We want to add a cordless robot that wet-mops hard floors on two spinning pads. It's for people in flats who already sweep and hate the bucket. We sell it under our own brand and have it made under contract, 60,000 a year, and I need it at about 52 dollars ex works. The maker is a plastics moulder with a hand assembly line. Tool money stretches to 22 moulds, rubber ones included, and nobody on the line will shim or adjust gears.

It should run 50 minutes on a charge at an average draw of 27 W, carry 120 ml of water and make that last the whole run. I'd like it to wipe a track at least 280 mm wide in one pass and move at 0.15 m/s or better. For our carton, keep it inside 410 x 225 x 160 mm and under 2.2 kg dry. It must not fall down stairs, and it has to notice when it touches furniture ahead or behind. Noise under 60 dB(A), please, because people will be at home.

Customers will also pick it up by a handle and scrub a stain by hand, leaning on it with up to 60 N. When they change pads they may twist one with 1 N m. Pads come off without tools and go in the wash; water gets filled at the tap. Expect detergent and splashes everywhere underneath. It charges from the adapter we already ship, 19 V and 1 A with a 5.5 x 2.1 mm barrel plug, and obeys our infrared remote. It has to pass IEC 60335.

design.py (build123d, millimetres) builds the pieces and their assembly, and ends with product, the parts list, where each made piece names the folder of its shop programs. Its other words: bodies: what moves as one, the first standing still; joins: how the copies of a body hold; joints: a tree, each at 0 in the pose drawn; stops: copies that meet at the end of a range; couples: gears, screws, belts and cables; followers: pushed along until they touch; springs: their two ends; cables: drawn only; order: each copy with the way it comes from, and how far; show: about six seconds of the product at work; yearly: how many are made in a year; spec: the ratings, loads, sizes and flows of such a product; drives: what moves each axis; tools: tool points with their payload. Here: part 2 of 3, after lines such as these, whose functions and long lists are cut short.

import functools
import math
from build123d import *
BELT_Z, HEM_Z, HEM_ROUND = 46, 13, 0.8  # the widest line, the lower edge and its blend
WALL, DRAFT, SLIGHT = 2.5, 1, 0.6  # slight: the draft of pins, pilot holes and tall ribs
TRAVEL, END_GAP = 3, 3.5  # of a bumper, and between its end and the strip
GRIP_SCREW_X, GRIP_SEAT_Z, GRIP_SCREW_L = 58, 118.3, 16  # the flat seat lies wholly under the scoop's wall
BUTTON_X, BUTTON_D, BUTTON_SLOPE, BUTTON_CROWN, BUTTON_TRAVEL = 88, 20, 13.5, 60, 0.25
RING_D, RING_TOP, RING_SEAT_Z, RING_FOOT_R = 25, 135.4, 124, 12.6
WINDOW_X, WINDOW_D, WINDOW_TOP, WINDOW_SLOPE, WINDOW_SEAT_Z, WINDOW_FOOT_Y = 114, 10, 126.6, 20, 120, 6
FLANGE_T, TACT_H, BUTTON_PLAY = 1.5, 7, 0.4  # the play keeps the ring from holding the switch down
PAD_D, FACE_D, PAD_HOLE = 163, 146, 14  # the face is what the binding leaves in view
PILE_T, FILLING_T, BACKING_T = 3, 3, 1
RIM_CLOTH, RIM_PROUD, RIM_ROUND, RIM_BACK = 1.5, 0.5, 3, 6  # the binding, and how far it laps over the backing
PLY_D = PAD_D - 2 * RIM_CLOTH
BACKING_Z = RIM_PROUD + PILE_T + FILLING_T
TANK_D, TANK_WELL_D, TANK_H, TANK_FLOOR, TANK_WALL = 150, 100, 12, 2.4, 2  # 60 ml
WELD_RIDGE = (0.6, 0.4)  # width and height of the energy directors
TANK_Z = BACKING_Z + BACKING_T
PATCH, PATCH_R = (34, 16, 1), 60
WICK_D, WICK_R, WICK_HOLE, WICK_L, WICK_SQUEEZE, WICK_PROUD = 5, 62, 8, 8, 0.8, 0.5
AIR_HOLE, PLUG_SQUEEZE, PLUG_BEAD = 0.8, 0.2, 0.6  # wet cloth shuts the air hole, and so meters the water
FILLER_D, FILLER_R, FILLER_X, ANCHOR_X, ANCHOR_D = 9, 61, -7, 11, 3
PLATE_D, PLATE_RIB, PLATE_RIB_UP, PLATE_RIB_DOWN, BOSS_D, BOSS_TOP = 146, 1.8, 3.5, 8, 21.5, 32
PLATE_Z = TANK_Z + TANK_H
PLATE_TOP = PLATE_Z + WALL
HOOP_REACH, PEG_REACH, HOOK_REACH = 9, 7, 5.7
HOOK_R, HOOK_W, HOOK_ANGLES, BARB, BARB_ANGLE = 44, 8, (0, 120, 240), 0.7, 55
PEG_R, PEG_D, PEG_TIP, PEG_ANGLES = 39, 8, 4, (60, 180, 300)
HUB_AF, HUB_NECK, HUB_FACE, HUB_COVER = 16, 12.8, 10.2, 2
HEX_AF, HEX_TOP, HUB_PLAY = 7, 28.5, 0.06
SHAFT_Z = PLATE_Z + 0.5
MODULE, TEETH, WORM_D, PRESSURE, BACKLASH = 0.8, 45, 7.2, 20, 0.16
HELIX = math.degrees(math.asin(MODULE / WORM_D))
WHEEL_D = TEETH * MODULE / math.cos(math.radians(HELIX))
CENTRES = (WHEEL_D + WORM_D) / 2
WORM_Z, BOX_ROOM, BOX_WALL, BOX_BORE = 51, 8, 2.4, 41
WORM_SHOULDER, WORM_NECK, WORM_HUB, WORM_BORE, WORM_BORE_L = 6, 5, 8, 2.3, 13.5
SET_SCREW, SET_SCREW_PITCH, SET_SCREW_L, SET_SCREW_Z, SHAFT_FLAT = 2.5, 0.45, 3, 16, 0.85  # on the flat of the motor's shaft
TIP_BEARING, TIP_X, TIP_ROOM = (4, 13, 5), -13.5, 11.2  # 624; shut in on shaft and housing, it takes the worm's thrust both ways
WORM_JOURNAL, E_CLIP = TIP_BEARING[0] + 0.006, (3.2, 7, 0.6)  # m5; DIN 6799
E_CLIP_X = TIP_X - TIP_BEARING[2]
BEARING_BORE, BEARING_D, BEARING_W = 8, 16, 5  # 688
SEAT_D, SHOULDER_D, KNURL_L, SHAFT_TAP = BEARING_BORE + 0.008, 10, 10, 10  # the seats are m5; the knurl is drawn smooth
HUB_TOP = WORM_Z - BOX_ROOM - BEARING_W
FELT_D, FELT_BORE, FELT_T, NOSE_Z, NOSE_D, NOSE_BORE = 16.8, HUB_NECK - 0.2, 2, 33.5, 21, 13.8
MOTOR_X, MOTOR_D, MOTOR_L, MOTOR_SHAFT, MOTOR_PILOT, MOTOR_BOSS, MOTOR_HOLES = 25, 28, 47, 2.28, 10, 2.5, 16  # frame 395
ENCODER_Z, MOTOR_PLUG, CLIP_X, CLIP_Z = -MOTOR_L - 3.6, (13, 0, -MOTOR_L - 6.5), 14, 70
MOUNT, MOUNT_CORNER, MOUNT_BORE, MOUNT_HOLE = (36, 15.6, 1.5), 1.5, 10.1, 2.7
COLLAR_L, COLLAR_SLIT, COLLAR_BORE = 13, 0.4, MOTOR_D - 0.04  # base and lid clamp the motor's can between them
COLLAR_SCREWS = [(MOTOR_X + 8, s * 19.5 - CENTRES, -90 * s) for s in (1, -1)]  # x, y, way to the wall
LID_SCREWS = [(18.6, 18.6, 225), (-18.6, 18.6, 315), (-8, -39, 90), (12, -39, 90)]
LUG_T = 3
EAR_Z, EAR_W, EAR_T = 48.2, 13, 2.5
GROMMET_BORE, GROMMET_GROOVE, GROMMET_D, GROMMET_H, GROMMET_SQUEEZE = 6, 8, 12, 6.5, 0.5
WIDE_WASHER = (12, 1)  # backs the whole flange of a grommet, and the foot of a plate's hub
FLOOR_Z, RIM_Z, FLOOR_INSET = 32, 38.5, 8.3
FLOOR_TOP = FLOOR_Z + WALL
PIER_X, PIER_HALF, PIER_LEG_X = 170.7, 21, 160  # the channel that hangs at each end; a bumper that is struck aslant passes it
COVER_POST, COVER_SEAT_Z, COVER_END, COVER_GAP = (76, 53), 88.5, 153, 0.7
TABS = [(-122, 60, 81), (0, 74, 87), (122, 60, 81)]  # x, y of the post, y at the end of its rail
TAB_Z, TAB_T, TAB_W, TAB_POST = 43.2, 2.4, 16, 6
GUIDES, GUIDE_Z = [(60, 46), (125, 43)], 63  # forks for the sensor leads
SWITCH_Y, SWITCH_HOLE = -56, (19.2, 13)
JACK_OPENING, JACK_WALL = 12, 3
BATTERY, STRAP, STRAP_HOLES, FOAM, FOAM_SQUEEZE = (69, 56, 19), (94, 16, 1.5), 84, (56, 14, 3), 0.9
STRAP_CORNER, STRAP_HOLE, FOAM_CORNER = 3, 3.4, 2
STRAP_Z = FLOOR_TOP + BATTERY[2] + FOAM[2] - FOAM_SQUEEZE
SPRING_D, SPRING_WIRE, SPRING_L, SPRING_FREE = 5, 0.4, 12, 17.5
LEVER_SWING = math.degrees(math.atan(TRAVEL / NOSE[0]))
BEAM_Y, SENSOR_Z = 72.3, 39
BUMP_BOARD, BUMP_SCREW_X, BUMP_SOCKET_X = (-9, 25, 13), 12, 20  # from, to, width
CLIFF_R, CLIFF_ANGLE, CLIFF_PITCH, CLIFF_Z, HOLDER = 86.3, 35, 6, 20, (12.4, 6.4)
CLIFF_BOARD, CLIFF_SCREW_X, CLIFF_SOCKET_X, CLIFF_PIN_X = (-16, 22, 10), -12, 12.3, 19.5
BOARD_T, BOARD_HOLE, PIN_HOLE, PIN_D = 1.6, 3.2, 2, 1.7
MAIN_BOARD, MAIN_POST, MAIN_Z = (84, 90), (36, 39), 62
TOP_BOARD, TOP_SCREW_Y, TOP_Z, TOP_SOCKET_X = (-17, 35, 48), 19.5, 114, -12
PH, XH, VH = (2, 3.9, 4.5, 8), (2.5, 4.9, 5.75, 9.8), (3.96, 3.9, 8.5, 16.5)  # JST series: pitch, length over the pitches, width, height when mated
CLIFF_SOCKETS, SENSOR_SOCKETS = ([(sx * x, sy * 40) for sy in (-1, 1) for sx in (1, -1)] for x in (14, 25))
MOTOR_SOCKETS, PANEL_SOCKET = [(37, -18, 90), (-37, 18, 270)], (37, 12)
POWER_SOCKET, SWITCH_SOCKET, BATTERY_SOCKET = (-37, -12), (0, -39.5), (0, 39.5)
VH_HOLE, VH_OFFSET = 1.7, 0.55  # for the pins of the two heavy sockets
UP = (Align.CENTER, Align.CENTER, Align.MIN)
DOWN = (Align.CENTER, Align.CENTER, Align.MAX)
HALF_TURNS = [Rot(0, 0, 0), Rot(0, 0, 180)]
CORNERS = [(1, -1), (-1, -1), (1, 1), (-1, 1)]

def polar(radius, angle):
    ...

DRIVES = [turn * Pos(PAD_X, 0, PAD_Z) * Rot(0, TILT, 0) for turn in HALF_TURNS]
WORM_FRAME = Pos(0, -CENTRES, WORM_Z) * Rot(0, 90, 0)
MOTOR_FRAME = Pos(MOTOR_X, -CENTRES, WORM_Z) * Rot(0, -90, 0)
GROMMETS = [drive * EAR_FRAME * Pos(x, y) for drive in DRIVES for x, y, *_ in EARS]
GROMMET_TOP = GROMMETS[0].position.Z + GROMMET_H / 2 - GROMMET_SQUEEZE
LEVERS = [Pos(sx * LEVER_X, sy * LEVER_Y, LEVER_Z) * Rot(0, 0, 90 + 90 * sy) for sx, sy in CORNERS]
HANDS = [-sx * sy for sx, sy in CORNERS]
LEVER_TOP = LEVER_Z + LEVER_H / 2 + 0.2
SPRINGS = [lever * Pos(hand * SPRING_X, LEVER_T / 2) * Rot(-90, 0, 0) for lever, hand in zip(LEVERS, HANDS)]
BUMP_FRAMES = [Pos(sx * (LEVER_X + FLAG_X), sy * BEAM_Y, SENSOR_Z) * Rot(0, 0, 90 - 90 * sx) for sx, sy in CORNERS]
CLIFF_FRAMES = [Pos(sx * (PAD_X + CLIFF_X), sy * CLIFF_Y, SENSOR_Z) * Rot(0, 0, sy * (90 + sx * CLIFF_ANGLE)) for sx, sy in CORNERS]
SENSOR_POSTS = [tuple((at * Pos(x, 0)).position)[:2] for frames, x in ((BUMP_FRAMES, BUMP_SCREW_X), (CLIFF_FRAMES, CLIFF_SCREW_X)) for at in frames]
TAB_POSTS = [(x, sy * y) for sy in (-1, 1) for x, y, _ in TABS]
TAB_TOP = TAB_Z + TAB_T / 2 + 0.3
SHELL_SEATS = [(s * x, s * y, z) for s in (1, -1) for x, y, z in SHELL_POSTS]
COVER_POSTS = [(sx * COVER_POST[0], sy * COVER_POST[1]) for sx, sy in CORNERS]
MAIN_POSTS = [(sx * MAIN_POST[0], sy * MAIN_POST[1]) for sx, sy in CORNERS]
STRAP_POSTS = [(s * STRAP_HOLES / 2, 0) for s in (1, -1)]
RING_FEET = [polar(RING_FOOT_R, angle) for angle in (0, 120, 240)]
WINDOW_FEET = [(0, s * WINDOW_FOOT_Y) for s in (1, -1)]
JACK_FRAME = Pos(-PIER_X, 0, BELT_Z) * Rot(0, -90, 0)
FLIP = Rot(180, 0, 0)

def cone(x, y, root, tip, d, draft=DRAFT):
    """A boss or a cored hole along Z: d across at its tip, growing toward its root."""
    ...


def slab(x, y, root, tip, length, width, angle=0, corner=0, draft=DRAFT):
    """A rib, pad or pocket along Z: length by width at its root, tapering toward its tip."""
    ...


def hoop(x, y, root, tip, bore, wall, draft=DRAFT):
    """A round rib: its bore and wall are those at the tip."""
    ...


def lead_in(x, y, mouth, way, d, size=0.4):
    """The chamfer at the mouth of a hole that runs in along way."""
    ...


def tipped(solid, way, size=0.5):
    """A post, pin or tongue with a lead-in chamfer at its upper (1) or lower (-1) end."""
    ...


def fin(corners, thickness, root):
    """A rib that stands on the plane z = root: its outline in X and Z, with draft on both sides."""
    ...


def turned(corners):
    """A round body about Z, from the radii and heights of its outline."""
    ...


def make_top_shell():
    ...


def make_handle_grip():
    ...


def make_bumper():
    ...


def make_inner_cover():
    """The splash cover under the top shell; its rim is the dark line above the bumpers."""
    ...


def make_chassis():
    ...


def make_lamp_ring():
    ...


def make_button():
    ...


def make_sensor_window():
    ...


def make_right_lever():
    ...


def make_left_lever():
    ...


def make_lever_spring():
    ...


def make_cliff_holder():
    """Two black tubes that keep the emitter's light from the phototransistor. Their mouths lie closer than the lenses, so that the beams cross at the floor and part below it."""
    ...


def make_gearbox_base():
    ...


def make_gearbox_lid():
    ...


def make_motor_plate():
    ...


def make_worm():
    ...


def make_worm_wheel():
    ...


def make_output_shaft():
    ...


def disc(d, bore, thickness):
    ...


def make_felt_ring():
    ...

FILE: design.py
def hub_key(z0, z1):
    """The hexagon by which the plate holds its hub."""
    with BuildPart() as key:
        with BuildSketch(Plane.XY.offset(z0)) as outline:
            RegularPolygon(HUB_AF / 2, 6, major_radius=False)
            fillet(outline.vertices(), 2)
        extrude(amount=z1 - z0)
    return key.part


def hub_body():
    low, high, neck, face = PLATE_Z + HUB_COVER, BOSS_TOP - HUB_COVER, HUB_NECK / 2, HUB_FACE / 2
    with BuildPart() as body:
        add(hub_key(low, high))
        add(turned([(0, PLATE_Z), (neck, PLATE_Z), (neck + 0.3, low), (neck, low), (neck, HUB_TOP - 0.8), (neck - 0.15, HUB_TOP - 0.8), (face, HUB_TOP), (0, HUB_TOP)]))
    return body.part


def hub_socket(z0, z1):
    """A hexagon for the torque, and above it a round pilot."""
    with BuildPart() as socket:
        with BuildSketch(Plane.XY.offset(z0)):
            RegularPolygon(HEX_AF / 2, 6, major_radius=False)
            Circle(BEARING_BORE / 2, mode=Mode.INTERSECT)
        extrude(amount=HEX_TOP - z0)
        add(cone(0, 0, HEX_TOP, z1, BEARING_BORE, 0))
    return socket.part


@functools.cache
def make_plate_hub():
    with BuildPart() as hub:
        add(hub_body())
        add([hub_socket(PLATE_Z, HUB_TOP), lead_in(0, 0, HUB_TOP, -1, BEARING_BORE, 0.3)], mode=Mode.SUBTRACT)
    return hub.part


@functools.cache
def make_rotating_plate():
    crest, keel, ring, rim = PLATE_TOP + PLATE_RIB_UP, PLATE_Z - PLATE_RIB_DOWN, TANK_WELL_D / 2 - 1, PLATE_D / 2 - 1
    boss, reach = BOSS_D / 2 - 1, PEG_R - PEG_D / 2 - 1
    with BuildPart() as plate:
        add([cone(0, 0, PLATE_Z, PLATE_TOP, PLATE_D), cone(0, 0, PLATE_TOP, BOSS_TOP, BOSS_D), hoop(0, 0, PLATE_Z, keel - 0.5, BOSS_D - 4.4, 2)])
        # Splash collar, ring ribs, and the hoop that centres the tank
        add([hoop(0, 0, PLATE_TOP, BOSS_TOP - 1, 26.4, 1.4), hoop(0, 0, PLATE_TOP, crest + 0.2, 2 * ring - 1.6, 1.6), hoop(0, 0, PLATE_TOP, PLATE_TOP + 2.2, PLATE_D - 3.6, 1.5)])
        add(tipped(hoop(0, 0, PLATE_Z, PLATE_Z - HOOP_REACH, TANK_WELL_D - 4, 1.6), -1))
        # Ribs against the floor's tilting moment; those below end short of the ring that the tank's pegs and hooks sweep
        inner = [(boss, PLATE_TOP), (boss, BOSS_TOP - 2), (13.9, BOSS_TOP - 2), (13.9, crest), (ring, crest)]
        below = fin([(boss, PLATE_Z), (boss, keel), (boss + 4, keel), (reach - 0.5, PLATE_Z - 2), (reach, PLATE_Z)], PLATE_RIB, PLATE_Z)
        for angle in range(15, 360, 30):
            outer = [(rim, PLATE_TOP + 2), (rim, PLATE_TOP)] if angle % 120 < 60 else [(ring, PLATE_TOP)]
            add([fin(inner + outer, PLATE_RIB, PLATE_TOP).rotate(Axis.Z, angle), below.rotate(Axis.Z, angle)])
        with BuildSketch(Plane.XY.offset(PLATE_Z)):
            with PolarLocations(FILLER_R, 3, 90):
                SlotOverall(40, 15, rotation=90)
        extrude(amount=WALL, mode=Mode.SUBTRACT)
        # Funnelled holes for the pegs, and funnelled slots that are longer than the hooks
        for angle in PEG_ANGLES:
            add([cone(*polar(PEG_R, angle), PLATE_Z, PLATE_TOP, PEG_D + 0.4, 0), lead_in(*polar(PEG_R, angle), PLATE_Z, 1, PEG_D + 0.4, 0.8)], mode=Mode.SUBTRACT)
        slot = [slab(HOOK_R - 1.6, 0, PLATE_Z, PLATE_TOP, 3.2, HOOK_W + 5, draft=0), slab(HOOK_R - 1.6, 0, PLATE_Z, PLATE_Z + 1.2, 4.4, HOOK_W + 6.2, draft=30)]
        add([room.rotate(Axis.Z, angle) for angle in HOOK_ANGLES for room in slot], mode=Mode.SUBTRACT)
        add(hub_body(), mode=Mode.SUBTRACT)
    return plate.part


def tank_hook():
    """A springy arm whose barb clicks over the plate; the three hold about 30 N, and their sloped undersides let a hand pull the tank off."""
    root, r, tip, slope = TANK_Z + TANK_FLOOR, HOOK_R, PLATE_Z + HOOK_REACH, 1 / math.tan(math.radians(BARB_ANGLE))
    barb = [(r - 0.2, PLATE_TOP - 0.2 * slope), (r + BARB, PLATE_TOP + BARB * slope), (r + BARB, PLATE_TOP + 0.9)]
    with BuildPart() as hook:
        with BuildSketch(Plane.XZ):
            Polygon((r - 2.2, root), (r - 0.4, root), *barb, (r - 0.5, tip), (r - 1.6, tip), align=None)
        extrude(amount=HOOK_W, both=True)
        add(slab(r, 0, root, tip + 1, 10, HOOK_W), mode=Mode.INTERSECT)
    return hook.part.solid()


def tank_pegs(inset, root):
    """The coned pegs that find the plate's holes and carry the torque, or the rooms inset within them."""
    r, tip = PEG_D / 2 - inset, PLATE_Z + PEG_REACH - inset * 1.3
    lean = (PLATE_TOP - root) * math.tan(math.radians(DRAFT))
    peg = turned([(0, root), (r + lean, root), (r, PLATE_TOP), (PEG_TIP / 2 - inset / 2, tip), (0, tip)])
    return [Pos(*polar(PEG_R, angle)) * peg for angle in PEG_ANGLES]


@functools.cache
def make_tank_floor():
    top = TANK_Z + TANK_FLOOR
    with BuildPart() as floor:
        add(cone(0, 0, top, TANK_Z, TANK_D))
        # Tongues that locate the cover for welding
        add([tipped(hoop(0, 0, top, top + 1.5, bore, 1.2), 1, 0.3) for bore in (TANK_D - 2 * TANK_WALL - 2.6, TANK_WELL_D + 2 * TANK_WALL + 0.2)])
        add(tank_pegs(0, top))
        add(tank_pegs(1.7, TANK_Z), mode=Mode.SUBTRACT)
        with BuildSketch(Plane.XY.offset(TANK_Z)):
            Circle(PAD_HOLE / 2)
            with PolarLocations(WICK_R, 2):
                Circle(WICK_HOLE / 2)
            with Locations((0, -WICK_R)):
                Circle(AIR_HOLE / 2)
            with PolarLocations(HOOK_R + 1.1, len(HOOK_ANGLES)):
                Rectangle(3, HOOK_W + 0.6)
        extrude(amount=TANK_FLOOR, mode=Mode.SUBTRACT)
        with BuildSketch(Plane.XY.offset(TANK_Z)):
            with PolarLocations(PATCH_R, 4, 45):
                RectangleRounded(PATCH[1] + 0.6, PATCH[0] + 0.6, 3.3)
            with PolarLocations(WICK_R, 2):
                Circle(WICK_HOLE / 2 + 2.2)
        extrude(amount=PATCH[2], mode=Mode.SUBTRACT)
        add([tank_hook().rotate(Axis.Z, angle) for angle in HOOK_ANGLES])
    return floor.part


def tank_ring(inset):
    root, top, lean = TANK_Z + TANK_FLOOR, PLATE_Z - inset, 0.16
    inner, outer = TANK_WELL_D / 2 + inset, TANK_D / 2 - inset
    with BuildPart() as ring:
        with BuildSketch(Plane.XZ) as section:
            Polygon((inner, root), (outer, root), (outer - lean, top), (inner + lean, top), align=None)
            fillet(section.vertices().group_by(Axis.Y)[-1], TANK_WALL + 0.5 - inset)
        revolve(axis=Axis.Z)
    return ring.part


def weld_ridges():
    """An energy director under each wall of the tank's cover; it melts into the floor."""
    (wide, high), z = WELD_RIDGE, TANK_Z + TANK_FLOOR
    return [turned([(r - wide / 2, z), (r + wide / 2, z), (r, z - high)]) for r in ((TANK_WELL_D + TANK_WALL) / 2, (TANK_D - TANK_WALL) / 2)]


def make_tank_cover():
    with BuildPart() as cover:
        add(tank_ring(0))
        add(tank_ring(TANK_WALL), mode=Mode.SUBTRACT)
        add(weld_ridges())
        add(cone(ANCHOR_X, FILLER_R, PLATE_Z, PLATE_Z + 2.3, ANCHOR_D, 0))
        add(cone(FILLER_X, FILLER_R, PLATE_Z - TANK_WALL, PLATE_Z, FILLER_D, 0), mode=Mode.SUBTRACT)
    return cover.part


def make_stopper():
    """A hollow plug with a bead and a pull tab, tethered to a peg on the tank."""
    reach, r, under = ANCHOR_X - FILLER_X, FILLER_D / 2, -TANK_WALL
    with BuildPart() as stopper:
        with BuildSketch():
            Circle(r + 2)
            with Locations((-r - 2, 0)):
                SlotOverall(9, 6)
            with Locations((reach / 2, 0)):
                Rectangle(reach, 3)
            with Locations((reach, 0)):
                Circle(3.4)
                Circle(ANCHOR_D / 2 - 0.25, mode=Mode.SUBTRACT)
        extrude(amount=1.5)
        with BuildSketch(Plane.XZ):
            Polygon((r - 1.4, 0), (r + PLUG_SQUEEZE, 0), (r + PLUG_SQUEEZE, under), (r + PLUG_BEAD, under - 0.4), (r + PLUG_BEAD, under - 0.8), (r - 0.4, under - 2.2), (r - 1.4, under - 2.2), align=None)
        revolve(axis=Axis.Z)
    return stopper.part


def make_wick_plug():
    """A sleeve with a bead; its cross slot lets the last of the water reach the wick."""
    r, flange, inside = WICK_HOLE / 2, PATCH[2], TANK_FLOOR
    with BuildPart() as plug:
        with BuildSketch(Plane.XZ):
            Polygon((WICK_D / 2, 0), (r + 2, 0), (r + 2, flange), (r + PLUG_SQUEEZE, flange), (r + PLUG_SQUEEZE, inside), (r + PLUG_BEAD, inside + 0.4), (r + PLUG_BEAD, inside + 0.8), (r - 0.4, inside + 2.2), (WICK_D / 2, inside + 2.2), align=None)
        revolve(axis=Axis.Z)
        add(slab(0, 0, inside, inside + 3, 2 * WICK_HOLE, 1.6, draft=0), mode=Mode.SUBTRACT)
    return plug.part


def make_wick():
    return disc(WICK_D + WICK_SQUEEZE, 0, WICK_L)


def rounded_plate(length, width, thickness, corner, holes=()):
    with BuildPart() as plate:
        with BuildSketch():
            RectangleRounded(length, width, corner)
            for x, y, d in holes:
                with Locations((x, y)):
                    Circle(d / 2, mode=Mode.SUBTRACT)
        extrude(amount=thickness)
    return plate.part


def make_pad_face():
    return disc(PLY_D, PAD_HOLE, PILE_T)


def make_pad_filling():
    """The fleece that spreads the water from the wicks."""
    return disc(PLY_D, PAD_HOLE, FILLING_T)


def make_pad_backing():
    return disc(PLY_D, PAD_HOLE, BACKING_T)


def rim_body(inset, bore):
    """The pad's edge from that bore outward, or the plies inset within it."""
    with BuildPart() as edge:
        with BuildSketch(Plane.XZ) as section:
            Polygon((bore / 2, inset), (PAD_D / 2 - inset, inset), (PAD_D / 2 - inset, TANK_Z + RIM_CLOTH - inset), (bore / 2, TANK_Z + RIM_CLOTH - inset), align=None)
            fillet(section.vertices().group_by(Axis.X)[-1], RIM_ROUND - inset)
        revolve(axis=Axis.Z)
    return edge.part


def make_pad_rim():
    """A binding of pile tape, folded round all three plies and stitched through them; the seam draws it into the face's pile."""
    with BuildPart() as rim:
        add(rim_body(0, FACE_D))
        add([rim_body(RIM_CLOTH, FACE_D), cone(0, 0, TANK_Z, TANK_Z + RIM_CLOTH, PAD_D - 2 * RIM_BACK, 0)], mode=Mode.SUBTRACT)
    return rim.part


def make_battery_strap():
    return rounded_plate(*STRAP, STRAP_CORNER, [(x, y, STRAP_HOLE) for x, y in STRAP_POSTS])


def make_battery_foam():
    return rounded_plate(*FOAM, FOAM_CORNER)


# Each board: from x, to x, width, and its plain holes
BOARDS = {
    "main": (-MAIN_BOARD[0] / 2, MAIN_BOARD[0] / 2, MAIN_BOARD[1], [(x, y, BOARD_HOLE) for x, y in MAIN_POSTS]),
    "top": (*TOP_BOARD, [(0, s * TOP_SCREW_Y, BOARD_HOLE) for s in (1, -1)] + [(x, y, PIN_HOLE) for x, y in RING_FEET] + [(WINDOW_X - BUTTON_X + x, y, PIN_HOLE) for x, y in WINDOW_FEET]),
    "bumper": (*BUMP_BOARD, [(BUMP_SCREW_X, 0, BOARD_HOLE), (0, 0, PIN_HOLE)]),
    "cliff": (*CLIFF_BOARD, [(CLIFF_SCREW_X, 0, BOARD_HOLE), (CLIFF_PIN_X, 0, PIN_HOLE)]),
}
BOARD_CORNER = 2


def bare_board(x0, x1, width, holes):
    with BuildPart() as board:
        with BuildSketch():
            with Locations(((x0 + x1) / 2, 0)):
                RectangleRounded(x1 - x0, width, BOARD_CORNER)
            for x, y, d in holes:
                with Locations((x, y)):
                    Circle(d / 2, mode=Mode.SUBTRACT)
        extrude(amount=BOARD_T)
    return board.part


def make_main_board():
    left, right, width, holes = BOARDS["main"]
    pins = [(x + (k - (ways - 1) / 2) * VH[0], y + VH_OFFSET, VH_HOLE) for (x, y), ways in ((SWITCH_SOCKET, 2), (BATTERY_SOCKET, 3)) for k in range(ways)]
    return bare_board(left, right, width, holes + pins)


def make_top_board():
    return bare_board(*BOARDS["top"])


def make_bumper_board():
    return bare_board(*BOARDS["bumper"])


def make_cliff_board():
    return bare_board(*BOARDS["cliff"])


# Bought parts
def make_motor():
    with BuildPart() as motor:
        Cylinder(MOTOR_D / 2, MOTOR_L, align=DOWN)
        fillet(motor.edges().filter_by(GeomType.CIRCLE), 1)
        add([cone(0, 0, 0, MOTOR_BOSS, MOTOR_PILOT, 0), cone(0, 0, -MOTOR_L, -MOTOR_L - 2, MOTOR_PILOT, 0), cone(0, 0, -MOTOR_L - 2, ENCODER_Z, 26, 0)])
        add([slab(s * 10, 0, -MOTOR_L, -MOTOR_L - 2, 0.6, 3, draft=0) for s in (1, -1)])
        add(slab(MOTOR_PLUG[0] - 3, 0, ENCODER_Z, ENCODER_Z - XH[2], 6, 5 * XH[0] + XH[1], draft=0))
        add([cone(0, 0, 3, -MOTOR_L - 5, MOTOR_SHAFT + 0.06, 0), *(cone(0, s * MOTOR_HOLES / 2, 0, -4.5, 2.5, 0) for s in (1, -1))], mode=Mode.SUBTRACT)
    return motor.part


def make_motor_rotor():
    with BuildPart() as rotor:
        add([cone(0, 0, 16, -MOTOR_L - 7.5, MOTOR_SHAFT, 0), cone(0, 0, ENCODER_Z - 0.6, ENCODER_Z - 3.4, 11, 0)])
        add(slab(0, SHAFT_FLAT + 1, 6, 16, 4, 2, draft=0), mode=Mode.SUBTRACT)
    return rotor.part


def make_bearing_ring(outer, bore, d, width):
    land = bore / 2 + 0.16 * (d - bore) + 0.02
    with BuildPart() as ring:
        Cylinder(d / 2 if outer else land, width, align=UP)
        if outer:
            chamfer(ring.edges().filter_by(GeomType.CIRCLE), 0.3)
        Hole(land + 0.2 if outer else bore / 2)
    return ring.part


def make_e_clip():
    groove, outside, thickness = E_CLIP
    with BuildPart() as clip:
        with BuildSketch():
            Circle(outside / 2)
            Circle(groove / 2, mode=Mode.SUBTRACT)
            Rectangle(outside, 0.85 * groove, align=(Align.MIN, Align.CENTER), mode=Mode.SUBTRACT)
        extrude(amount=thickness)
    return clip.part


def make_grommet():
    with BuildPart() as grommet:
        Cylinder(GROMMET_D / 2, GROMMET_H)
        fillet(grommet.edges().filter_by(GeomType.CIRCLE), 0.8)
        Cylinder(GROMMET_D, EAR_T, mode=Mode.SUBTRACT)
        Cylinder(GROMMET_GROOVE / 2, EAR_T)
        Hole(GROMMET_BORE / 2)
    return grommet.part


def make_screw(d, length, head, high, point=0, washer=None):
    """A pan-head screw with a cross recess; point is the length of its tip, washer the size of a captive one."""
    lift = washer[1] if washer else 0
    with BuildPart() as screw:
        with Locations((0, 0, lift)):
            Cylinder(head / 2, high, align=UP)
        fillet(screw.edges().group_by(Axis.Z)[-1], high * 0.45)
        if washer:
            Cylinder(washer[0] / 2, lift, align=UP)
        tip = point or 0.12 * d
        add([cone(0, 0, 0, tip - length, d, 0), Solid.make_cone(d / 2, 0.3 if point else d / 2 - tip, tip, Plane((0, 0, tip - length), z_dir=(0, 0, -1)))])
        add([slab(0, 0, lift + high, lift + high * 0.4, head * 0.55, d * 0.25, angle, draft=5) for angle in (0, 90)], mode=Mode.SUBTRACT)
    return screw.part


def make_set_screw():
    with BuildPart() as screw:
        Cylinder(SET_SCREW / 2, SET_SCREW_L, align=DOWN)
        chamfer(screw.edges().group_by(Axis.Z)[0], 0.3)
        with BuildSketch():
            RegularPolygon(0.65, 6, major_radius=False)
        extrude(amount=-1.2, mode=Mode.SUBTRACT)
    return screw.part


def make_socket(series, ways):
    """A keyed board header and its crimp plug, drawn as one piece"""
    pitch, extra, width, high = series
    length = pitch * (ways - 1) + extra
    with BuildPart() as socket:
        Box(length, width, high - 2, align=UP)
        Box(length - 1, width - 1, high, align=UP)
        with Locations((0, -width / 2, 2)):
            Box(length - 3.4, 0.8, high, align=UP, mode=Mode.SUBTRACT)
    return socket.part


def make_interrupter():
    with BuildPart() as fork:
        Box(13, 6, 10, align=UP)
        with Locations((0, 0, 2.6)):
            Box(5, 6, 10, align=UP, mode=Mode.SUBTRACT)
    return fork.part


def make_lens():
    with BuildPart() as lens:
        Cylinder(1.5, 5.2, align=UP)
        fillet(lens.edges().group_by(Axis.Z)[-1], 1.4)
        Cylinder(1.9, 1, align=UP)
    return lens.part


def make_tact_switch():
    with BuildPart() as switch:
        Box(6, 6, 3.5, align=UP)
        add(cone(0, 0, 3.5, 2.5 - BUTTON_TRAVEL, 3.6, 0), mode=Mode.SUBTRACT)
    return switch.part


def make_tact_plunger():
    with BuildPart() as plunger:
        add(cone(0, 0, 2.5, TACT_H, 3.5, 0))
    return plunger.part


def make_rocker_switch():
    with BuildPart() as switch:
        Box(21, 15, 2, align=UP)
        Box(19, 12.7, 11, align=DOWN)
        with BuildSketch(Plane.XZ):
            Polygon((-8.3, 2), (8.3, 2), (8.3, 5.1), (-8.3, 3), align=None)
        extrude(amount=5, both=True)
        with Locations((-3.5, 0, -11), (3.5, 0, -11)):
            Box(0.8, 4.8, 6.1, align=DOWN)
    return switch.part


def make_jack():
    with BuildPart() as jack:
        add([cone(0, 0, 0, 2, 10, 0), cone(0, 0, 0, -8, 8, 0), cone(0, 0, -8, -13, 6.5, 0)])
        add(cone(0, 0, 2, -7, 5.6, 0), mode=Mode.SUBTRACT)
        add(cone(0, 0, -7, 1, 2, 0))
    return jack.part


def make_jack_nut():
    with BuildPart() as nut:
        with BuildSketch():
            RegularPolygon(6.5, 6, major_radius=False)
            Circle(4, mode=Mode.SUBTRACT)
        extrude(amount=4)
    return nut.part


def make_tape_patch():
    """One half of a hook-and-loop pair."""
    return rounded_plate(PATCH[1], PATCH[0], PATCH[2] / 2, 3)


def make_battery():
    """Three 18650 cells side by side in a sleeve."""
    length, width, high = BATTERY
    with BuildPart() as pack:
        with BuildSketch(Plane.YZ):
            with Locations((0, high / 2)):
                SlotOverall(width, high)
        extrude(amount=length / 2, both=True)
        fillet(pack.faces().filter_by(Axis.X).edges(), 1)
    return pack.part


if __name__ == "__main__":
    bumper, base, lid, mount, worm, e_clip = make_bumper(), make_gearbox_base(), make_gearbox_lid(), make_motor_plate(), make_worm(), make_e_clip()
    wheel, shaft, felt, plate, hub = make_worm_wheel(), make_output_shaft(), make_felt_ring(), make_rotating_plate(), make_plate_hub()
    tank_floor, tank_cover, stopper, wick_plug, wick, patch = make_tank_floor(), make_tank_cover(), make_stopper(), make_wick_plug(), make_wick(), make_tape_patch()
    face, filling, backing, rim = make_pad_face(), make_pad_filling(), make_pad_backing(), make_pad_rim()
    right_lever, left_lever, spring, holder = make_right_lever(), make_left_lever(), make_lever_spring(), make_cliff_holder()
    bumper_board, cliff_board, interrupter, lens = make_bumper_board(), make_cliff_board(), make_interrupter(), make_lens()
    motor, rotor, grommet, set_screw = make_motor(), make_motor_rotor(), make_grommet(), make_set_screw()
    inner_ring, outer_ring, tip_inner, tip_outer = (make_bearing_ring(outer, *size) for size in ((BEARING_BORE, BEARING_D, BEARING_W), TIP_BEARING) for outer in (False, True))
    pan_screw, grip_screw = (make_screw(2.9, length, 5.5, 2.4, 2.3) for length in (9.5, GRIP_SCREW_L))
    washer_screw, wide_screw = (make_screw(2.9, 8, 5.5, 2, 2.3, washer) for washer in ((9, 0.8), WIDE_WASHER))
    motor_screw, plate_screw = make_screw(2.5, 5, 5, 2.1), make_screw(4, 9, 8, 3.1, washer=WIDE_WASHER)
    ph3, ph4, ph8, xh6 = make_socket(PH, 3), make_socket(PH, 4), make_socket(PH, 8), make_socket(XH, 6)
    on_main, on_top, bearings = Pos(0, 0, MAIN_Z + BOARD_T), Pos(BUTTON_X, 0, TOP_Z), (WORM_Z - BOX_ROOM - BEARING_W, WORM_Z + BOX_ROOM)
    assembly = Compound(children=[
        Pos(0, 0, 0) * make_chassis(),  # Chassis-1
        Pos(0, 0, 0) * make_top_shell(),  # Top shell-1
        Pos(0, 0, 0) * make_handle_grip(),  # Handle grip-1
        Pos(0, 0, 0) * make_inner_cover(),  # Inner cover-1
        *[turn * bumper for turn in HALF_TURNS],  # Bumper
        Pos(BUTTON_X, 0, 0) * make_lamp_ring(),  # Lamp ring-1
        Pos(BUTTON_X, 0, 0) * make_button(),  # Button-1
        Pos(WINDOW_X, 0, 0) * make_sensor_window(),  # Sensor window-1
        *[drive * base for drive in DRIVES],  # Gearbox base
        *[drive * lid for drive in DRIVES],  # Gearbox lid
        *[drive * MOTOR_FRAME * motor for drive in DRIVES],  # Motor
        *[drive * MOTOR_FRAME * rotor for drive in DRIVES],  # Motor rotor
        *[drive * MOTOR_FRAME * mount for drive in DRIVES],  # Motor plate
        *[drive * MOTOR_FRAME * Pos(0, s * MOTOR_HOLES / 2, MOUNT[2]) * motor_screw for drive in DRIVES for s in (1, -1)],  # Motor screw
        *[drive * WORM_FRAME * worm for drive in DRIVES],  # Worm
        *[drive * WORM_FRAME * Pos(0, SHAFT_FLAT + SET_SCREW_L, SET_SCREW_Z) * Rot(-90, 0, 0) * set_screw for drive in DRIVES],  # Set screw
        *[drive * WORM_FRAME * Pos(0, 0, E_CLIP_X) * tip_inner for drive in DRIVES],  # Worm bearing inner ring
        *[drive * WORM_FRAME * Pos(0, 0, E_CLIP_X) * tip_outer for drive in DRIVES],  # Worm bearing outer ring
        *[drive * WORM_FRAME * Pos(0, 0, E_CLIP_X - E_CLIP[2]) * e_clip for drive in DRIVES],  # Worm clip
        *[drive * Pos(0, 0, WORM_Z) * Rot(0, 0, 90 / TEETH) * wheel for drive in DRIVES],  # Worm wheel
        *[drive * shaft for drive in DRIVES],  # Output shaft
        *[drive * Pos(0, 0, z) * inner_ring for drive in DRIVES for z in bearings],  # Bearing inner ring
        *[drive * Pos(0, 0, z) * outer_ring for drive in DRIVES for z in bearings],  # Bearing outer ring
        *[drive * Pos(0, 0, NOSE_Z) * felt for drive in DRIVES],  # Felt ring
        *[drive * Pos(x, y, WORM_Z + LUG_T) * pan_screw for drive in DRIVES for x, y, angle in LID_SCREWS],  # Lid screw
        *[drive * Pos(x, y, WORM_Z + COLLAR_SLIT + LUG_T) * pan_screw for drive in DRIVES for x, y, angle in COLLAR_SCREWS],  # Collar screw
        *[at * grommet for at in GROMMETS],  # Grommet
        *[Pos(at.position.X, at.position.Y, GROMMET_TOP) * wide_screw for at in GROMMETS],  # Drive screw
        *[drive * plate for drive in DRIVES],  # Rotating plate
        *[drive * hub for drive in DRIVES],  # Plate hub
        *[drive * Pos(0, 0, PLATE_Z) * FLIP * plate_screw for drive in DRIVES],  # Plate screw
        *[drive * tank_floor for drive in DRIVES],  # Tank floor
        *[drive * tank_cover for drive in DRIVES],  # Tank cover
        *[drive * Pos(FILLER_X, FILLER_R, PLATE_Z) * stopper for drive in DRIVES],  # Stopper
        *[drive * Pos(s * WICK_R, 0, TANK_Z) * wick_plug for drive in DRIVES for s in (1, -1)],  # Wick plug
        *[drive * Pos(s * WICK_R, 0, TANK_Z - WICK_PROUD) * wick for drive in DRIVES for s in (1, -1)],  # Wick
        *[drive * Rot(0, 0, angle) * Pos(PATCH_R, 0, TANK_Z + PATCH[2] / 2) * patch for drive in DRIVES for angle in range(45, 360, 90)],  # Hook patch
        *[drive * Rot(0, 0, angle) * Pos(PATCH_R, 0, TANK_Z) * patch for drive in DRIVES for angle in range(45, 360, 90)],  # Loop patch
        *[drive * Pos(0, 0, BACKING_Z) * backing for drive in DRIVES],  # Pad backing
        *[drive * Pos(0, 0, RIM_PROUD + PILE_T) * filling for drive in DRIVES],  # Pad filling
        *[drive * Pos(0, 0, RIM_PROUD) * face for drive in DRIVES],  # Pad face
        *[drive * rim for drive in DRIVES],  # Pad rim
        *[at * right_lever for at, hand in zip(LEVERS, HANDS) if hand > 0],  # Right lever
        *[at * left_lever for at, hand in zip(LEVERS, HANDS) if hand < 0],  # Left lever
        *[at * spring for at in SPRINGS],  # Lever spring
        *[Pos(at.position.X, at.position.Y, LEVER_TOP) * washer_screw for at in LEVERS],  # Lever screw
        *[Pos(x, y, TAB_TOP) * washer_screw for x, y in TAB_POSTS],  # Bumper screw
        *[at * bumper_board for at in BUMP_FRAMES],  # Bumper board
        *[at * Pos(0, 0, BOARD_T) * interrupter for at in BUMP_FRAMES],  # Optical switch
        *[at * Pos(BUMP_SOCKET_X, 0, BOARD_T) * Rot(0, 0, 90) * ph3 for at in BUMP_FRAMES],  # Bumper socket
        *[at * holder for at in CLIFF_FRAMES],  # Cliff holder
        *[at * cliff_board for at in CLIFF_FRAMES],  # Cliff board
        *[at * Pos(-CLIFF_PITCH / 2, 0) * FLIP * lens for at in CLIFF_FRAMES],  # Infrared emitter
        *[at * Pos(CLIFF_PITCH / 2, 0) * FLIP * lens for at in CLIFF_FRAMES],  # Phototransistor
        *[at * Pos(CLIFF_SOCKET_X, 0, BOARD_T) * ph4 for at in CLIFF_FRAMES],  # Cliff socket
        *[Pos(x, y, SENSOR_Z + BOARD_T) * pan_screw for x, y in SENSOR_POSTS],  # Sensor screw
        Pos(0, 0, FLOOR_TOP) * make_battery(),  # Battery-1
        Pos(0, 0, STRAP_Z - FOAM[2]) * make_battery_foam(),  # Battery foam-1
        Pos(0, 0, STRAP_Z) * make_battery_strap(),  # Battery strap-1
        *[Pos(x, y, STRAP_Z + STRAP[2]) * pan_screw for x, y in STRAP_POSTS],  # Strap screw
        Pos(0, 0, MAIN_Z) * make_main_board(),  # Main board-1
        *[on_main * Pos(x, y) * ph3 for x, y in SENSOR_SOCKETS],  # Sensor socket
        *[on_main * Pos(x, y) * ph4 for x, y in CLIFF_SOCKETS],  # Cliff lead socket
        *[on_main * Pos(x, y) * Rot(0, 0, angle) * xh6 for x, y, angle in MOTOR_SOCKETS],  # Motor socket
        on_main * Pos(*POWER_SOCKET) * Rot(0, 0, 90) * make_socket(XH, 2),  # Power socket-1
        on_main * Pos(*SWITCH_SOCKET) * make_socket(VH, 2),  # Switch socket-1
        on_main * Pos(*BATTERY_SOCKET) * make_socket(VH, 3),  # Battery socket-1
        on_main * Pos(*PANEL_SOCKET) * Rot(0, 0, 90) * ph8,  # Panel socket-1
        *[on_main * Pos(x, y) * pan_screw for x, y in MAIN_POSTS],  # Main board screw
        on_top * Pos(0, 0, -BOARD_T) * make_top_board(),  # Top board-1
        on_top * Pos(TOP_SOCKET_X, 0, -BOARD_T) * Rot(0, 0, 90) * FLIP * ph8,  # Panel socket-2
        on_top * make_tact_switch(),  # Tact switch-1
        on_top * make_tact_plunger(),  # Tact plunger-1
        *[on_top * Pos(0, s * TOP_SCREW_Y, -BOARD_T) * FLIP * pan_screw for s in (1, -1)],  # Top board screw
        *[Pos(s * GRIP_SCREW_X, 0, GRIP_SEAT_Z) * FLIP * grip_screw for s in (1, -1)],  # Grip screw

        *[Pos(x, y, COVER_SEAT_Z + WALL) * pan_screw for x, y in COVER_POSTS],  # Cover screw
        *[Pos(x, y, z - WALL) * FLIP * pan_screw for x, y, z in SHELL_SEATS],  # Shell screw
        Pos(0, SWITCH_Y, FLOOR_Z) * FLIP * make_rocker_switch(),  # System switch-1
        JACK_FRAME * make_jack(),  # Power jack-1
        JACK_FRAME * Pos(0, 0, -JACK_WALL - 4) * Rot(0, 0, 30) * make_jack_nut(),  # Jack nut-1
    ])


def copies(name, first, last=None):
    return [f"{name}-{k}" for k in range(first, (last or first) + 1)]


def share(side, *names):
    """The copies that belong to one of the two sides; each name comes with its number a side."""
    return [copy for name, each in names for copy in copies(name, side * each + 1, (side + 1) * each)]


def spot(at, x=0, y=0, z=0):
    return [round(v, 3) for v in (at * Pos(x, y, z)).position]


def way(at, x=0, y=0, z=1):
    return [round(v, 6) for v in (at * Pos(x, y, z)).position - at.position]


def put(names, source=(0, 0, 1), travel=60, **more):
    return {"put": [names] if isinstance(names, str) else names, "from": list(source), "travel": travel, **more}


def made(name, material, finish, **more):
    return {name: {"folder": name.lower().replace(" ", "_"), "material": material, "finish": finish, **more}}


def bought(name, what, material, finish, grams, **more):
    return {name: {"bought": what, "material": material, "finish": finish, "grams": grams, **more}}


def thread(male, d, pitch, start, end):
    return {"male": male, "d": d, "pitch": pitch, "from": list(start), "to": list(end)}


SIDES, BUMPERS = ["right", "left"], ["front", "rear"]
LEVER_COPIES = [f"{'Right' if hand > 0 else 'Left'} lever-{HANDS[:k + 1].count(hand)}" for k, hand in enumerate(HANDS)]
LEVER_NAMES = [f"{BUMPERS[sy > 0]} {SIDES[sx < 0]} lever" for sx, sy in CORNERS]
BELOW = (0, 0, -1)
MOTOR = "brushed DC motor, frame 395, 11.1 V 5700 rpm 13 W, with suppression capacitors, PTC overload protector and Hall encoder"
TACT = "tact switch 6 x 6 x 7, 12 V 50 mA"
TAPE = "low-profile hook-and-loop pair 34 x 16, self-adhesive hook side"
WASHER_HEAD, WIDE_HEAD = "washer-head tapping screw 2.9 x 8", "tapping screw 2.9 x 8 with captive 12 mm washer"

pieces = {
    **made("Chassis", "PC-ABS V0", "#e6e8ea plastic"),
    **made("Top shell", "ABS", "#f4f6f7 plastic"),
    **made("Handle grip", "ABS", "#a3afb8 plastic"),
    **made("Inner cover", "ABS", "#14170f plastic"),
    **made("Bumper", "ABS", "#4cc0d9 plastic"),
    **made("Lamp ring", "PC", "#2a2c30 plastic"),
    **made("Button", "PC", "#8f959c plastic"),
    **made("Sensor window", "PC", "clear"),
    **made("Gearbox base", "PA6-GF30", "#3b3e42 plastic"),
    **made("Gearbox lid", "PA6-GF30", "#3b3e42 plastic"),
    **made("Motor plate", "aluminium 5052-H32", "aluminium"),
    **made("Worm", "free-cutting steel 11SMnPb30", "steel", threads=[thread(False, SET_SCREW, SET_SCREW_PITCH, (0, WORM_HUB / 2, SET_SCREW_Z), (0, -WORM_HUB / 2, SET_SCREW_Z))]),
    **made("Worm wheel", "acetal (POM)", "#efeadb plastic"),
    **made("Output shaft", "stainless steel 303", "stainless steel", threads=[thread(False, 4, 0.7, (0, 0, SHAFT_Z), (0, 0, SHAFT_Z + SHAFT_TAP))]),
    **made("Felt ring", "felt", "#d8d2c0 felt"),
    **made("Rotating plate", "PBT-GF30", "#1c1d1f plastic"),
    **made("Plate hub", "sintered stainless steel", "stainless steel"),
    **made("Tank floor", "ABS", "#17181a plastic"),
    **made("Tank cover", "ABS", "#17181a plastic"),
    **made("Stopper", "rubber EPDM", "#55595e rubber"),
    **made("Wick plug", "silicone", "#d9dcdf rubber"),
    **made("Wick", "felt", "white felt"),
    **made("Pad backing", "fabric", "#5fb6dc fabric"),
    **made("Pad filling", "felt", "white felt"),
    **made("Pad face", "fabric", "#a9a8a8 fabric"),
    **made("Right lever", "acetal (POM)", "#1c1d1f plastic"),
    **made("Left lever", "acetal (POM)", "#1c1d1f plastic"),
    **made("Lever spring", "stainless steel 304", "stainless steel"),
    **made("Cliff holder", "ABS", "#17181a plastic"),
    **made("Battery strap", "aluminium 5052-H32", "aluminium"),
    **made("Battery foam", "foam", "#2a2a2a foam"),
    **{name: piece for board in ("Main", "Top", "Bumper", "Cliff") for name, piece in made(f"{board} board", "FR4", "#1d6b3a plastic").items()},
    **bought("Motor", MOTOR, "steel", "zinc steel", 108, threads=[thread(False, 2.5, 0.45, (0, s * MOTOR_HOLES / 2, 0), (0, s * MOTOR_HOLES / 2, -4.5)) for s in (1, -1)]),
    **bought("Motor rotor", MOTOR, "steel", "steel", 4),  # shaft and encoder magnet; the armature's mass counts with the motor
    "Worm bearing inner ring": {"bought": "BEARING 624"},
    "Worm bearing outer ring": {"bought": "BEARING 624"},
    "Worm clip": {"bought": "DIN6799 3.2"},
    "Bearing inner ring": {"bought": "BEARING 688"},
    "Bearing outer ring": {"bought": "BEARING 688"},
    **bought("Pad rim", "microfibre pile binding tape 20 x 1.5, by the metre, 520 long", "fabric", "#6cc0e6 fabric", 4),
    **bought("Hook patch", TAPE, "fabric", "black fabric", 0.15),
    **bought("Loop patch", TAPE, "fabric", "white fabric", 0.15),
    **bought("Grommet", "grommet 6 x 8 x 12 for 2.5 mm panels", "rubber NBR", "black rubber", 0.5),
    **bought("Battery", "lithium-ion battery pack 3S 18650, 11.1 V 2600 mAh, with protection board and thermistor", "PVC", "#2a62b8 plastic", 150),
    **bought("Optical switch", "slotted optical switch ITR9608-F", "PC", "black plastic", 0.7),
    **bought("Infrared emitter", "infrared LED 3 mm 940 nm 100 mA, pulsed, 0.01 W on average", "PC", "clear", 0.1),
    **bought("Phototransistor", "phototransistor 3 mm with daylight filter, SFH 309 FA", "PC", "black plastic", 0.1),
    **bought("Tact switch", TACT, "PA6", "black plastic", 0.3),
    **bought("Tact plunger", TACT, "PA6", "black plastic", 0.1),
    **{name: piece for socket, what, grams in (
        ("Bumper socket", "PH 3-way, 2 A", 0.3), ("Sensor socket", "PH 3-way, 2 A", 0.3), ("Cliff socket", "PH 4-way, 2 A", 0.4), ("Cliff lead socket", "PH 4-way, 2 A", 0.4),
        ("Motor socket", "XH 6-way, 3 A", 1.2), ("Panel socket", "PH 8-way, 2 A", 0.8), ("Power socket", "XH 2-way, 3 A", 0.5), ("Switch socket", "VH 2-way, 10 A", 1.4), ("Battery socket", "VH 3-way, 10 A", 2),
    ) for name, piece in bought(socket, f"keyed header with crimp plug, JST {what}", "PA6", "#f1eddf plastic", grams).items()},
    "System switch": {"bought": "SWITCH rocker"},
    "Power jack": {"bought": "JACK 5.5x2.1"},
    "Jack nut": {"bought": "ISO4035 M8x1"},
    **bought("Motor screw", "pan-head screw M2.5 x 5 with locking patch", "steel", "zinc steel", 0.45, threads=[thread(True, 2.5, 0.45, (0, 0, 0), (0, 0, -5))]),
    **bought("Set screw", "set screw M2.5 x 3 with locking patch", "steel", "blackened steel", 0.1, threads=[thread(True, SET_SCREW, SET_SCREW_PITCH, (0, 0, 0), (0, 0, -SET_SCREW_L))]),
    **{f"{name} screw": {"bought": "TAPPING 2.9x9.5"} for name in ("Lid", "Collar", "Sensor", "Strap", "Main board", "Top board", "Cover", "Shell")},
    "Grip screw": {"bought": f"TAPPING 2.9x{GRIP_SCREW_L}"},
    **{name: piece for use, what, grams in (("Lever", WASHER_HEAD, 0.9), ("Bumper", WASHER_HEAD, 0.9), ("Drive", WIDE_HEAD, 1.4))
       for name, piece in bought(f"{use} screw", what, "steel", "zinc steel", grams, threads=[thread(True, 2.9, -1.3, (0, 0, 0), (0, 0, -8))]).items()},
    **bought("Plate screw", "pan-head screw M4 x 10 with captive 12 mm washer and locking patch", "stainless steel 304", "stainless steel", 2.7, threads=[thread(True, 4, 0.7, (0, 0, 0), (0, 0, -9))]),
}

bodies, joints, joins, couples, drives, stops, followers, springs, order = {"chassis": ["Chassis-1"]}, [], [], [], [], [], [], [], []
for side, (name, drive) in enumerate(zip(SIDES, DRIVES)):
    n, up, down = side + 1, way(drive), way(drive, z=-1)
    outward, inward = way(drive, 1, 0, 0), way(drive, -1, 0, 0)
    inner, outer = share(side, ("Bearing inner ring", 2)), share(side, ("Bearing outer ring", 2))
    tip_rings = [f"Worm bearing {ring} ring-{n}" for ring in ("inner", "outer")]
    plugs, wicks, hooks, loops, grommets = (share(side, piece) for piece in (("Wick plug", 2), ("Wick", 2), ("Hook patch", 4), ("Loop patch", 4), ("Grommet", 4)))
    turning = ("Output shaft", "Worm wheel", "Rotating plate", "Plate hub", "Plate screw", "Tank floor", "Tank cover", "Stopper", "Pad backing", "Pad filling", "Pad face", "Pad rim")
    bodies[f"{name} pad"] = [f"{piece}-{n}" for piece in turning] + inner + plugs + wicks + hooks + loops
    bodies[f"{name} rotor"] = [f"Motor rotor-{n}", f"Worm-{n}", f"Set screw-{n}", tip_rings[0], f"Worm clip-{n}"]
    joints += [
        {"name": f"{name} pad", "type": "hinge", "on": "chassis", "moves": f"{name} pad", "at": spot(drive, z=WORM_Z), "axis": up},
        {"name": f"{name} rotor", "type": "hinge", "on": "chassis", "moves": f"{name} rotor", "at": spot(drive * WORM_FRAME), "axis": outward},
    ]
    couples.append({"follows": f"{name} rotor", "drive": f"{name} pad", "ratio": -TEETH, "between": [f"Worm-{n}", f"Worm wheel-{n}"]})
    # The motor gives 15 mN m per ampere less 2.5 of its own friction; greased mesh, bearings and felt pass on 52 %. Rated at 1.3 A, peak at the bridge's limit of 3 A
    drives.append({"joint": f"{name} pad", "by": [f"Motor-{n}", f"Motor rotor-{n}"], "rated": 0.4, "peak": 1.0, "speed": 5700 * 6 / TEETH, "brake": False})
    joins += [[f"Worm wheel-{n}", f"Output shaft-{n}", "overmould"], [f"Felt ring-{n}", f"Gearbox base-{n}", "press"]]
    joins += [[ring, f"Output shaft-{n}", "press"] for ring in inner] + [[tip_rings[0], f"Worm-{n}", "press"], [f"Worm clip-{n}", f"Worm-{n}", "snap"]]
    joins += [[f"Motor-{n}", f"Gearbox base-{n}", "clamp"], [f"Rotating plate-{n}", f"Plate hub-{n}", "overmould"]]  # the lid is the clamp's cap
    joins += [[f"Tank cover-{n}", f"Tank floor-{n}", "weld"], [f"Stopper-{n}", f"Tank cover-{n}", "press"], [f"Tank floor-{n}", f"Rotating plate-{n}", "snap"]]
    joins += [[plug, f"Tank floor-{n}", "press"] for plug in plugs] + [[wick, plug, "press"] for wick, plug in zip(wicks, plugs)]
    joins += [[patch, f"Tank floor-{n}", "glue"] for patch in hooks] + [[patch, f"Pad backing-{n}", "sew"] for patch in loops]
    joins += [[f"Pad filling-{n}", f"Pad backing-{n}", "sew"], [f"Pad face-{n}", f"Pad filling-{n}", "sew"]] + [[f"Pad rim-{n}", f"Pad {ply}-{n}", "sew"] for ply in ("face", "filling", "backing")]
    order += [
        {"group": f"{name} worm", "steps": [{"put": [f"Worm-{n}"]}, put(tip_rings, inward, 10), put(f"Worm clip-{n}", up, 8)]},
        {"group": f"{name} motor", "steps": [
            {"put": [f"Motor-{n}", f"Motor rotor-{n}"]}, put(f"Motor plate-{n}", inward, 25), put(share(side, ("Motor screw", 2)), inward, 20),
            put(f"@{name} worm", inward, 20), put(f"Set screw-{n}", way(drive, 0, 1, 0), 8)]},
        {"group": f"{name} spindle", "steps": [  # the wheel is not slid on but moulded on the shaft
            {"put": [f"Output shaft-{n}"]}, put(f"Worm wheel-{n}", up, 25), put([inner[0], outer[0]], down, 30), put([inner[1], outer[1]], up, 12)]},
        {"group": f"{name} drive", "steps": [
            {"put": [f"Gearbox base-{n}"]}, put(grommets, up, 12), put(f"Felt ring-{n}", down, 10), put(f"@{name} motor", up, 30),
            put(f"@{name} spindle", up, 40, lead=math.pi * WHEEL_D / math.tan(math.radians(HELIX)), at=spot(drive)),
            put(f"Gearbox lid-{n}", up, 25), put(share(side, ("Lid screw", 4), ("Collar screw", 2)), up, 25)]},  # the grease that goes in before the lid is not listed
        {"group": f"{name} plate", "steps": [{"put": [f"Plate hub-{n}"]}, put(f"Rotating plate-{n}", down, 25)]},  # the plate is moulded round its hub
        # The hook patches are stuck to the tank and part from the loops when a pad is changed; here each pair goes on as one
        {"group": f"{name} cloth", "steps": [{"put": [f"Pad backing-{n}"]}, *[put(f"Pad {ply}-{n}", down, 15) for ply in ("filling", "face", "rim")], *[put(list(pair), up, 10) for pair in zip(loops, hooks)]]},
        {"group": f"{name} tank", "steps": [
            {"put": [f"Tank floor-{n}"]}, put(f"Tank cover-{n}", up, 25), put(plugs, down, 12), put(wicks, down, 15),
            put(f"Stopper-{n}", up, 12), put(f"@{name} cloth", down, 15)]},
    ]

for side, (name, turn) in enumerate(zip(BUMPERS, HALF_TURNS)):
    bodies[f"{name} bumper"] = [f"Bumper-{side + 1}"]
    # A bumper that is struck at a corner also rocks a little in its slots
    joints.append({"name": f"{name} bumper", "type": "slide", "on": "chassis", "moves": f"{name} bumper", "at": spot(turn, 0, -TABS[1][1], TAB_Z), "axis": way(turn, 0, 1, 0), "range": [0, TRAVEL]})
    stops += [{"joint": f"{name} bumper", "at": end, "between": [f"Bumper-{side + 1}", "Chassis-1"]} for end in (0, TRAVEL)]

for k, (name, copy, at, hand) in enumerate(zip(LEVER_NAMES, LEVER_COPIES, LEVERS, HANDS)):
    n = k + 1
    bodies[name] = [copy]
    joints.append({"name": name, "type": "hinge", "on": "chassis", "moves": name, "at": spot(at), "axis": [0, 0, hand], "range": [0, round(LEVER_SWING, 1)]})
    followers.append({"joint": name, "between": [copy, f"Bumper-{k // 2 + 1}"], "toward": -1})
    springs.append({"copy": f"Lever spring-{n}", "from": ["chassis", spot(SPRINGS[k], z=SPRING_L)], "to": [name, spot(SPRINGS[k])]})
    joins += [[f"{part}-{n}", f"Bumper board-{n}", "solder"] for part in ("Optical switch", "Bumper socket")]
    joins += [[f"{part}-{n}", f"Cliff board-{n}", "solder"] for part in ("Infrared emitter", "Phototransistor", "Cliff socket")]
    order += [
        {"group": f"bumper sensor {n}", "steps": [{"put": [f"Bumper board-{n}"]}, put([f"Optical switch-{n}", f"Bumper socket-{n}"], travel=10)]},
        {"group": f"cliff sensor {n}", "steps": [{"put": [f"Cliff board-{n}"]}, put([f"Infrared emitter-{n}", f"Phototransistor-{n}"], BELOW, 10), put(f"Cliff socket-{n}", travel=10)]},
        {"group": f"sprung lever {n}", "steps": [{"put": [copy]}, put(f"Lever spring-{n}", way(SPRINGS[k]), 10)]},
    ]

MAIN_SOCKETS = [*copies("Sensor socket", 1, 4), *copies("Cliff lead socket", 1, 4), *copies("Motor socket", 1, 2), "Power socket-1", "Switch socket-1", "Battery socket-1", "Panel socket-1"]
bodies["button"] = ["Button-1", "Tact plunger-1"]  # the button only lies on the plunger, with its play under the ring
joints.append({"name": "button", "type": "slide", "on": "chassis", "moves": "button", "at": [BUTTON_X, 0, RING_SEAT_Z], "axis": list(BELOW), "range": [0, BUTTON_TRAVEL], "holds_by": ["Tact switch-1", "Tact plunger-1"]})
stops.append({"joint": "button", "at": BUTTON_TRAVEL, "between": ["Tact plunger-1", "Tact switch-1"]})
joins += [[socket, "Main board-1", "solder"] for socket in MAIN_SOCKETS] + [[part, "Top board-1", "solder"] for part in ("Panel socket-2", "Tact switch-1")]
joins += [["System switch-1", "Chassis-1", "snap"], ["Battery foam-1", "Battery strap-1", "glue"]]
order += [
    {"group": "controller", "steps": [{"put": ["Main board-1"]}, put(MAIN_SOCKETS, travel=12)]},
    {"group": "strap", "steps": [{"put": ["Battery strap-1"]}, put("Battery foam-1", BELOW, 10)]},
    {"group": "panel", "steps": [{"put": ["Top board-1"]}, put(["Tact switch-1", "Tact plunger-1"], travel=10), put("Panel socket-2", BELOW, 10)]},
    {"group": "top", "steps": [
        {"put": ["Top shell-1"]}, put("Handle grip-1", (0, -1, 0), 110), put(copies("Grip screw", 1, 2), BELOW, 90), put(["Lamp ring-1", "Sensor window-1"], BELOW, 100),
        put("Button-1", BELOW, 100), put("@panel", BELOW, 90), put(copies("Top board screw", 1, 2), BELOW, 90)]},
    {"put": ["Chassis-1"]},
    put("System switch-1", BELOW, 40), put("Power jack-1", (-1, 0, 0), 30), put("Jack nut-1", (1, 0, 0), 12),
    put(copies("Cliff holder", 1, 4), travel=90), *[put(f"@{sensor} sensor {n}", travel=80) for sensor in ("cliff", "bumper") for n in (1, 2, 3, 4)], put(copies("Sensor screw", 1, 8), travel=80),
    *[put(f"@{name} drive", travel=90) for name in SIDES], put(copies("Drive screw", 1, 8)),
    put("Battery-1", travel=80), put("@strap"), put(copies("Strap screw", 1, 2)), put("@controller"), put(copies("Main board screw", 1, 4)),
    *[put(f"@sprung lever {n}") for n in (1, 2, 3, 4)], put(copies("Lever screw", 1, 4)),
    *[{"put": [f"Bumper-{side + 1}"], "path": [[0, 0, TAB_T + 0.6], way(turn, 0, -110, 0)]} for side, turn in enumerate(HALF_TURNS)], put(copies("Bumper screw", 1, 6), travel=70),
    put("Inner cover-1", travel=40), put(copies("Cover screw", 1, 4), travel=30),
    # The top lead is already on its board; with the shell on edge beside the chassis it is plugged in through the hatch, and its loop is laid inside the fence
    put("@top", travel=80), put(copies("Shell screw", 1, 6), BELOW, 110),
    *[put(piece, way(drive, z=-1), 40) for side, drive in enumerate(DRIVES) for piece in (f"@{SIDES[side]} plate", f"Plate screw-{side + 1}", f"@{SIDES[side]} tank")],
]


def lead(d, colours, corners):
    """Wires side by side that run straight between their corners and round each of them."""
    ring = 0.52 * d / math.sin(math.pi / len(colours)) if len(colours) > 1 else 0
    points = [Vector(p) for p in corners]
    runs = [(b - a).normalized() for a, b in zip(points, points[1:])]
    wires = []
    for k, colour in enumerate(colours):
        aside = Plane(points[0], z_dir=runs[0]).from_local_coords(polar(ring, 360 * k / len(colours))) - points[0]
        through = [(points[0] + aside, runs[0])]
        for corner, before, after in zip(points[1:], runs, runs[1:]):
            bend = before.get_angle(after)
            back = 3.1 * (d + 2 * ring) * math.tan(math.radians(bend) / 2)
            through.append((corner - before * back + aside, before))
            aside = aside.rotate(Axis((0, 0, 0), before.cross(after)), bend)
            through.append((corner + after * back + aside, after))
        through.append((points[-1] + aside, runs[-1]))
        wires.append({"d": d, "finish": f"{colour} rubber", "through": [["chassis", [round(v, 2) for v in p], [round(v, 4) for v in run]] for p, run in through]})
    return wires


# Rails
#   11.1 V, 2.6 A running and 6.1 A at most: battery (protection, thermistor) > 20 AWG lead > 7 A fuse > 20 AWG leads and system switch > both bridges
#   19 V, 1 A: adapter > power jack > jack leads > charger on the main board > fuse > battery
#   3.3 V, 0.15 A (0.35 A in the emitters' pulses): adapter or switched battery > step-down converter on the main board > controller, gyro and top board
#   3.3 V sensor rail, 0.07 A: a transistor on the main board > bumper sensors, cliff receivers and encoders. It is off in standby, when the pack gives under 0.5 mA
#   3.3 V pulse rail, 0.2 A for a tenth of each millisecond: a second transistor > the four cliff emitters
# Loads and inputs
#   each motor: its own DRV8870 bridge, limited to 3 A, by a red and a black 22 AWG wire; the grey four-core lead beside them serves its Hall encoder,
#     by which the controller sets the pad's speed: 127 rpm at most, about 45 rpm for a straight run at 0.2 m/s
#   four bumper sensors: controller inputs, by three 30 AWG wires each
#   four cliff sensors: analogue inputs, by four 30 AWG wires each. The controller reads each with its emitter on and off, and only a difference counts
#     as floor: daylight cancels, and a receiver that is dazzled or unplugged reads as a drop
#   button, lamps, light sensor and infrared receiver: controller pins, by the eight wires of the top lead
#   stopping: the button, the remote or a jam (seen by shunt and encoder) shuts both bridges, and the system switch cuts their supply
PH_TOP, XH_TOP, VH_TOP = (MAIN_Z + BOARD_T + series[3] for series in (PH, XH, VH))
cables, cell_z, over = [], FLOOR_TOP + BATTERY[2] / 2, VH_TOP + 5.5
for s, colour in ((-1, "red"), (0, "white"), (1, "black")):
    pin, socket_y = s * VH[0], BATTERY_SOCKET[1]
    cables += lead(1.7, [colour], [(pin, BATTERY[1] / 2, cell_z), (pin, 59, cell_z), (pin, 59, over), (pin, socket_y, over), (pin, socket_y, VH_TOP)])
for s, colour in ((1, "red"), (-1, "black")):
    pin, socket_y = s * VH[0] / 2, SWITCH_SOCKET[1]
    cables += lead(1.7, ["red"], [(s * 3.5, SWITCH_Y, FLOOR_Z + 17.1), (s * 3.5, SWITCH_Y, over), (pin, socket_y, over), (pin, socket_y, VH_TOP)])
    pin, (jack_x, jack_y) = s * XH[0] / 2, POWER_SOCKET
    cables += lead(1.4, [colour], [(13 - PIER_X, pin, BELT_Z), (-148, pin, BELT_Z), (-140, pin - 3, 73), (-62, jack_y + pin, 73), (-50, jack_y + pin, 80), (jack_x, jack_y + pin, 80), (jack_x, jack_y + pin, XH_TOP)])
for drive, (x, y, _) in zip(DRIVES, MOTOR_SOCKETS):
    tail = MOTOR_X - MOTOR_PLUG[2]
    along = [spot(drive, run, -CENTRES, z) for run, z in ((tail, WORM_Z + MOTOR_PLUG[0]), (tail, 75), (MOTOR_X + 14, 73), (MOTOR_X - 4, CLIP_Z + 0.2), (0, CLIP_Z + 0.2))]
    cables += lead(1.5, ["red", "black", "grey"], [*along, (x * 1.55, y, 84), (x, y, 84), (x, y, XH_TOP)])
for k, (sx, sy) in enumerate(CORNERS):
    near_y, far_y = (sy * y for x, y in GUIDES)
    cliff, bump = CLIFF_SOCKETS[k], SENSOR_SOCKETS[k]
    end = spot(BUMP_FRAMES[k], BUMP_SOCKET_X, 0, BOARD_T + PH[3])
    cables += lead(0.72, ["red", "black", "yellow"], [(*bump, PH_TOP), (*bump, 78.5), (sx * 38, near_y, 78.5), (sx * 50, near_y, GUIDE_Z - 0.3), (sx * 88, near_y, GUIDE_Z - 0.3), (*end[:2], GUIDE_Z - 0.3), end])
    end = spot(CLIFF_FRAMES[k], CLIFF_SOCKET_X, 0, BOARD_T + PH[3])
    cables += lead(0.72, ["red", "black", "white", "orange"], [(*cliff, PH_TOP), (*cliff, 82), (sx * 39, near_y, 82), (sx * 52, near_y, GUIDE_Z + 1.8), (sx * 92, near_y, GUIDE_Z + 1.8), (sx * 108, far_y, GUIDE_Z), (sx * 132, far_y, GUIDE_Z), (*end[:2], GUIDE_Z - 3), end])
plug_x, loop = BUTTON_X + TOP_SOCKET_X, [(66, -32, 94.5), (-30, -32, 92.5), (-30, PANEL_SOCKET[1], 92.5), (8, PANEL_SOCKET[1], 97)]  # 260 long in all
cables += lead(0.64, ["red", "black", "white", "orange", "green", "blue", "yellow", "grey"], [(plug_x, 0, TOP_Z - BOARD_T - PH[3]), (plug_x, 0, 96), *loop, (*PANEL_SOCKET, 97), (*PANEL_SOCKET, PH_TOP)])
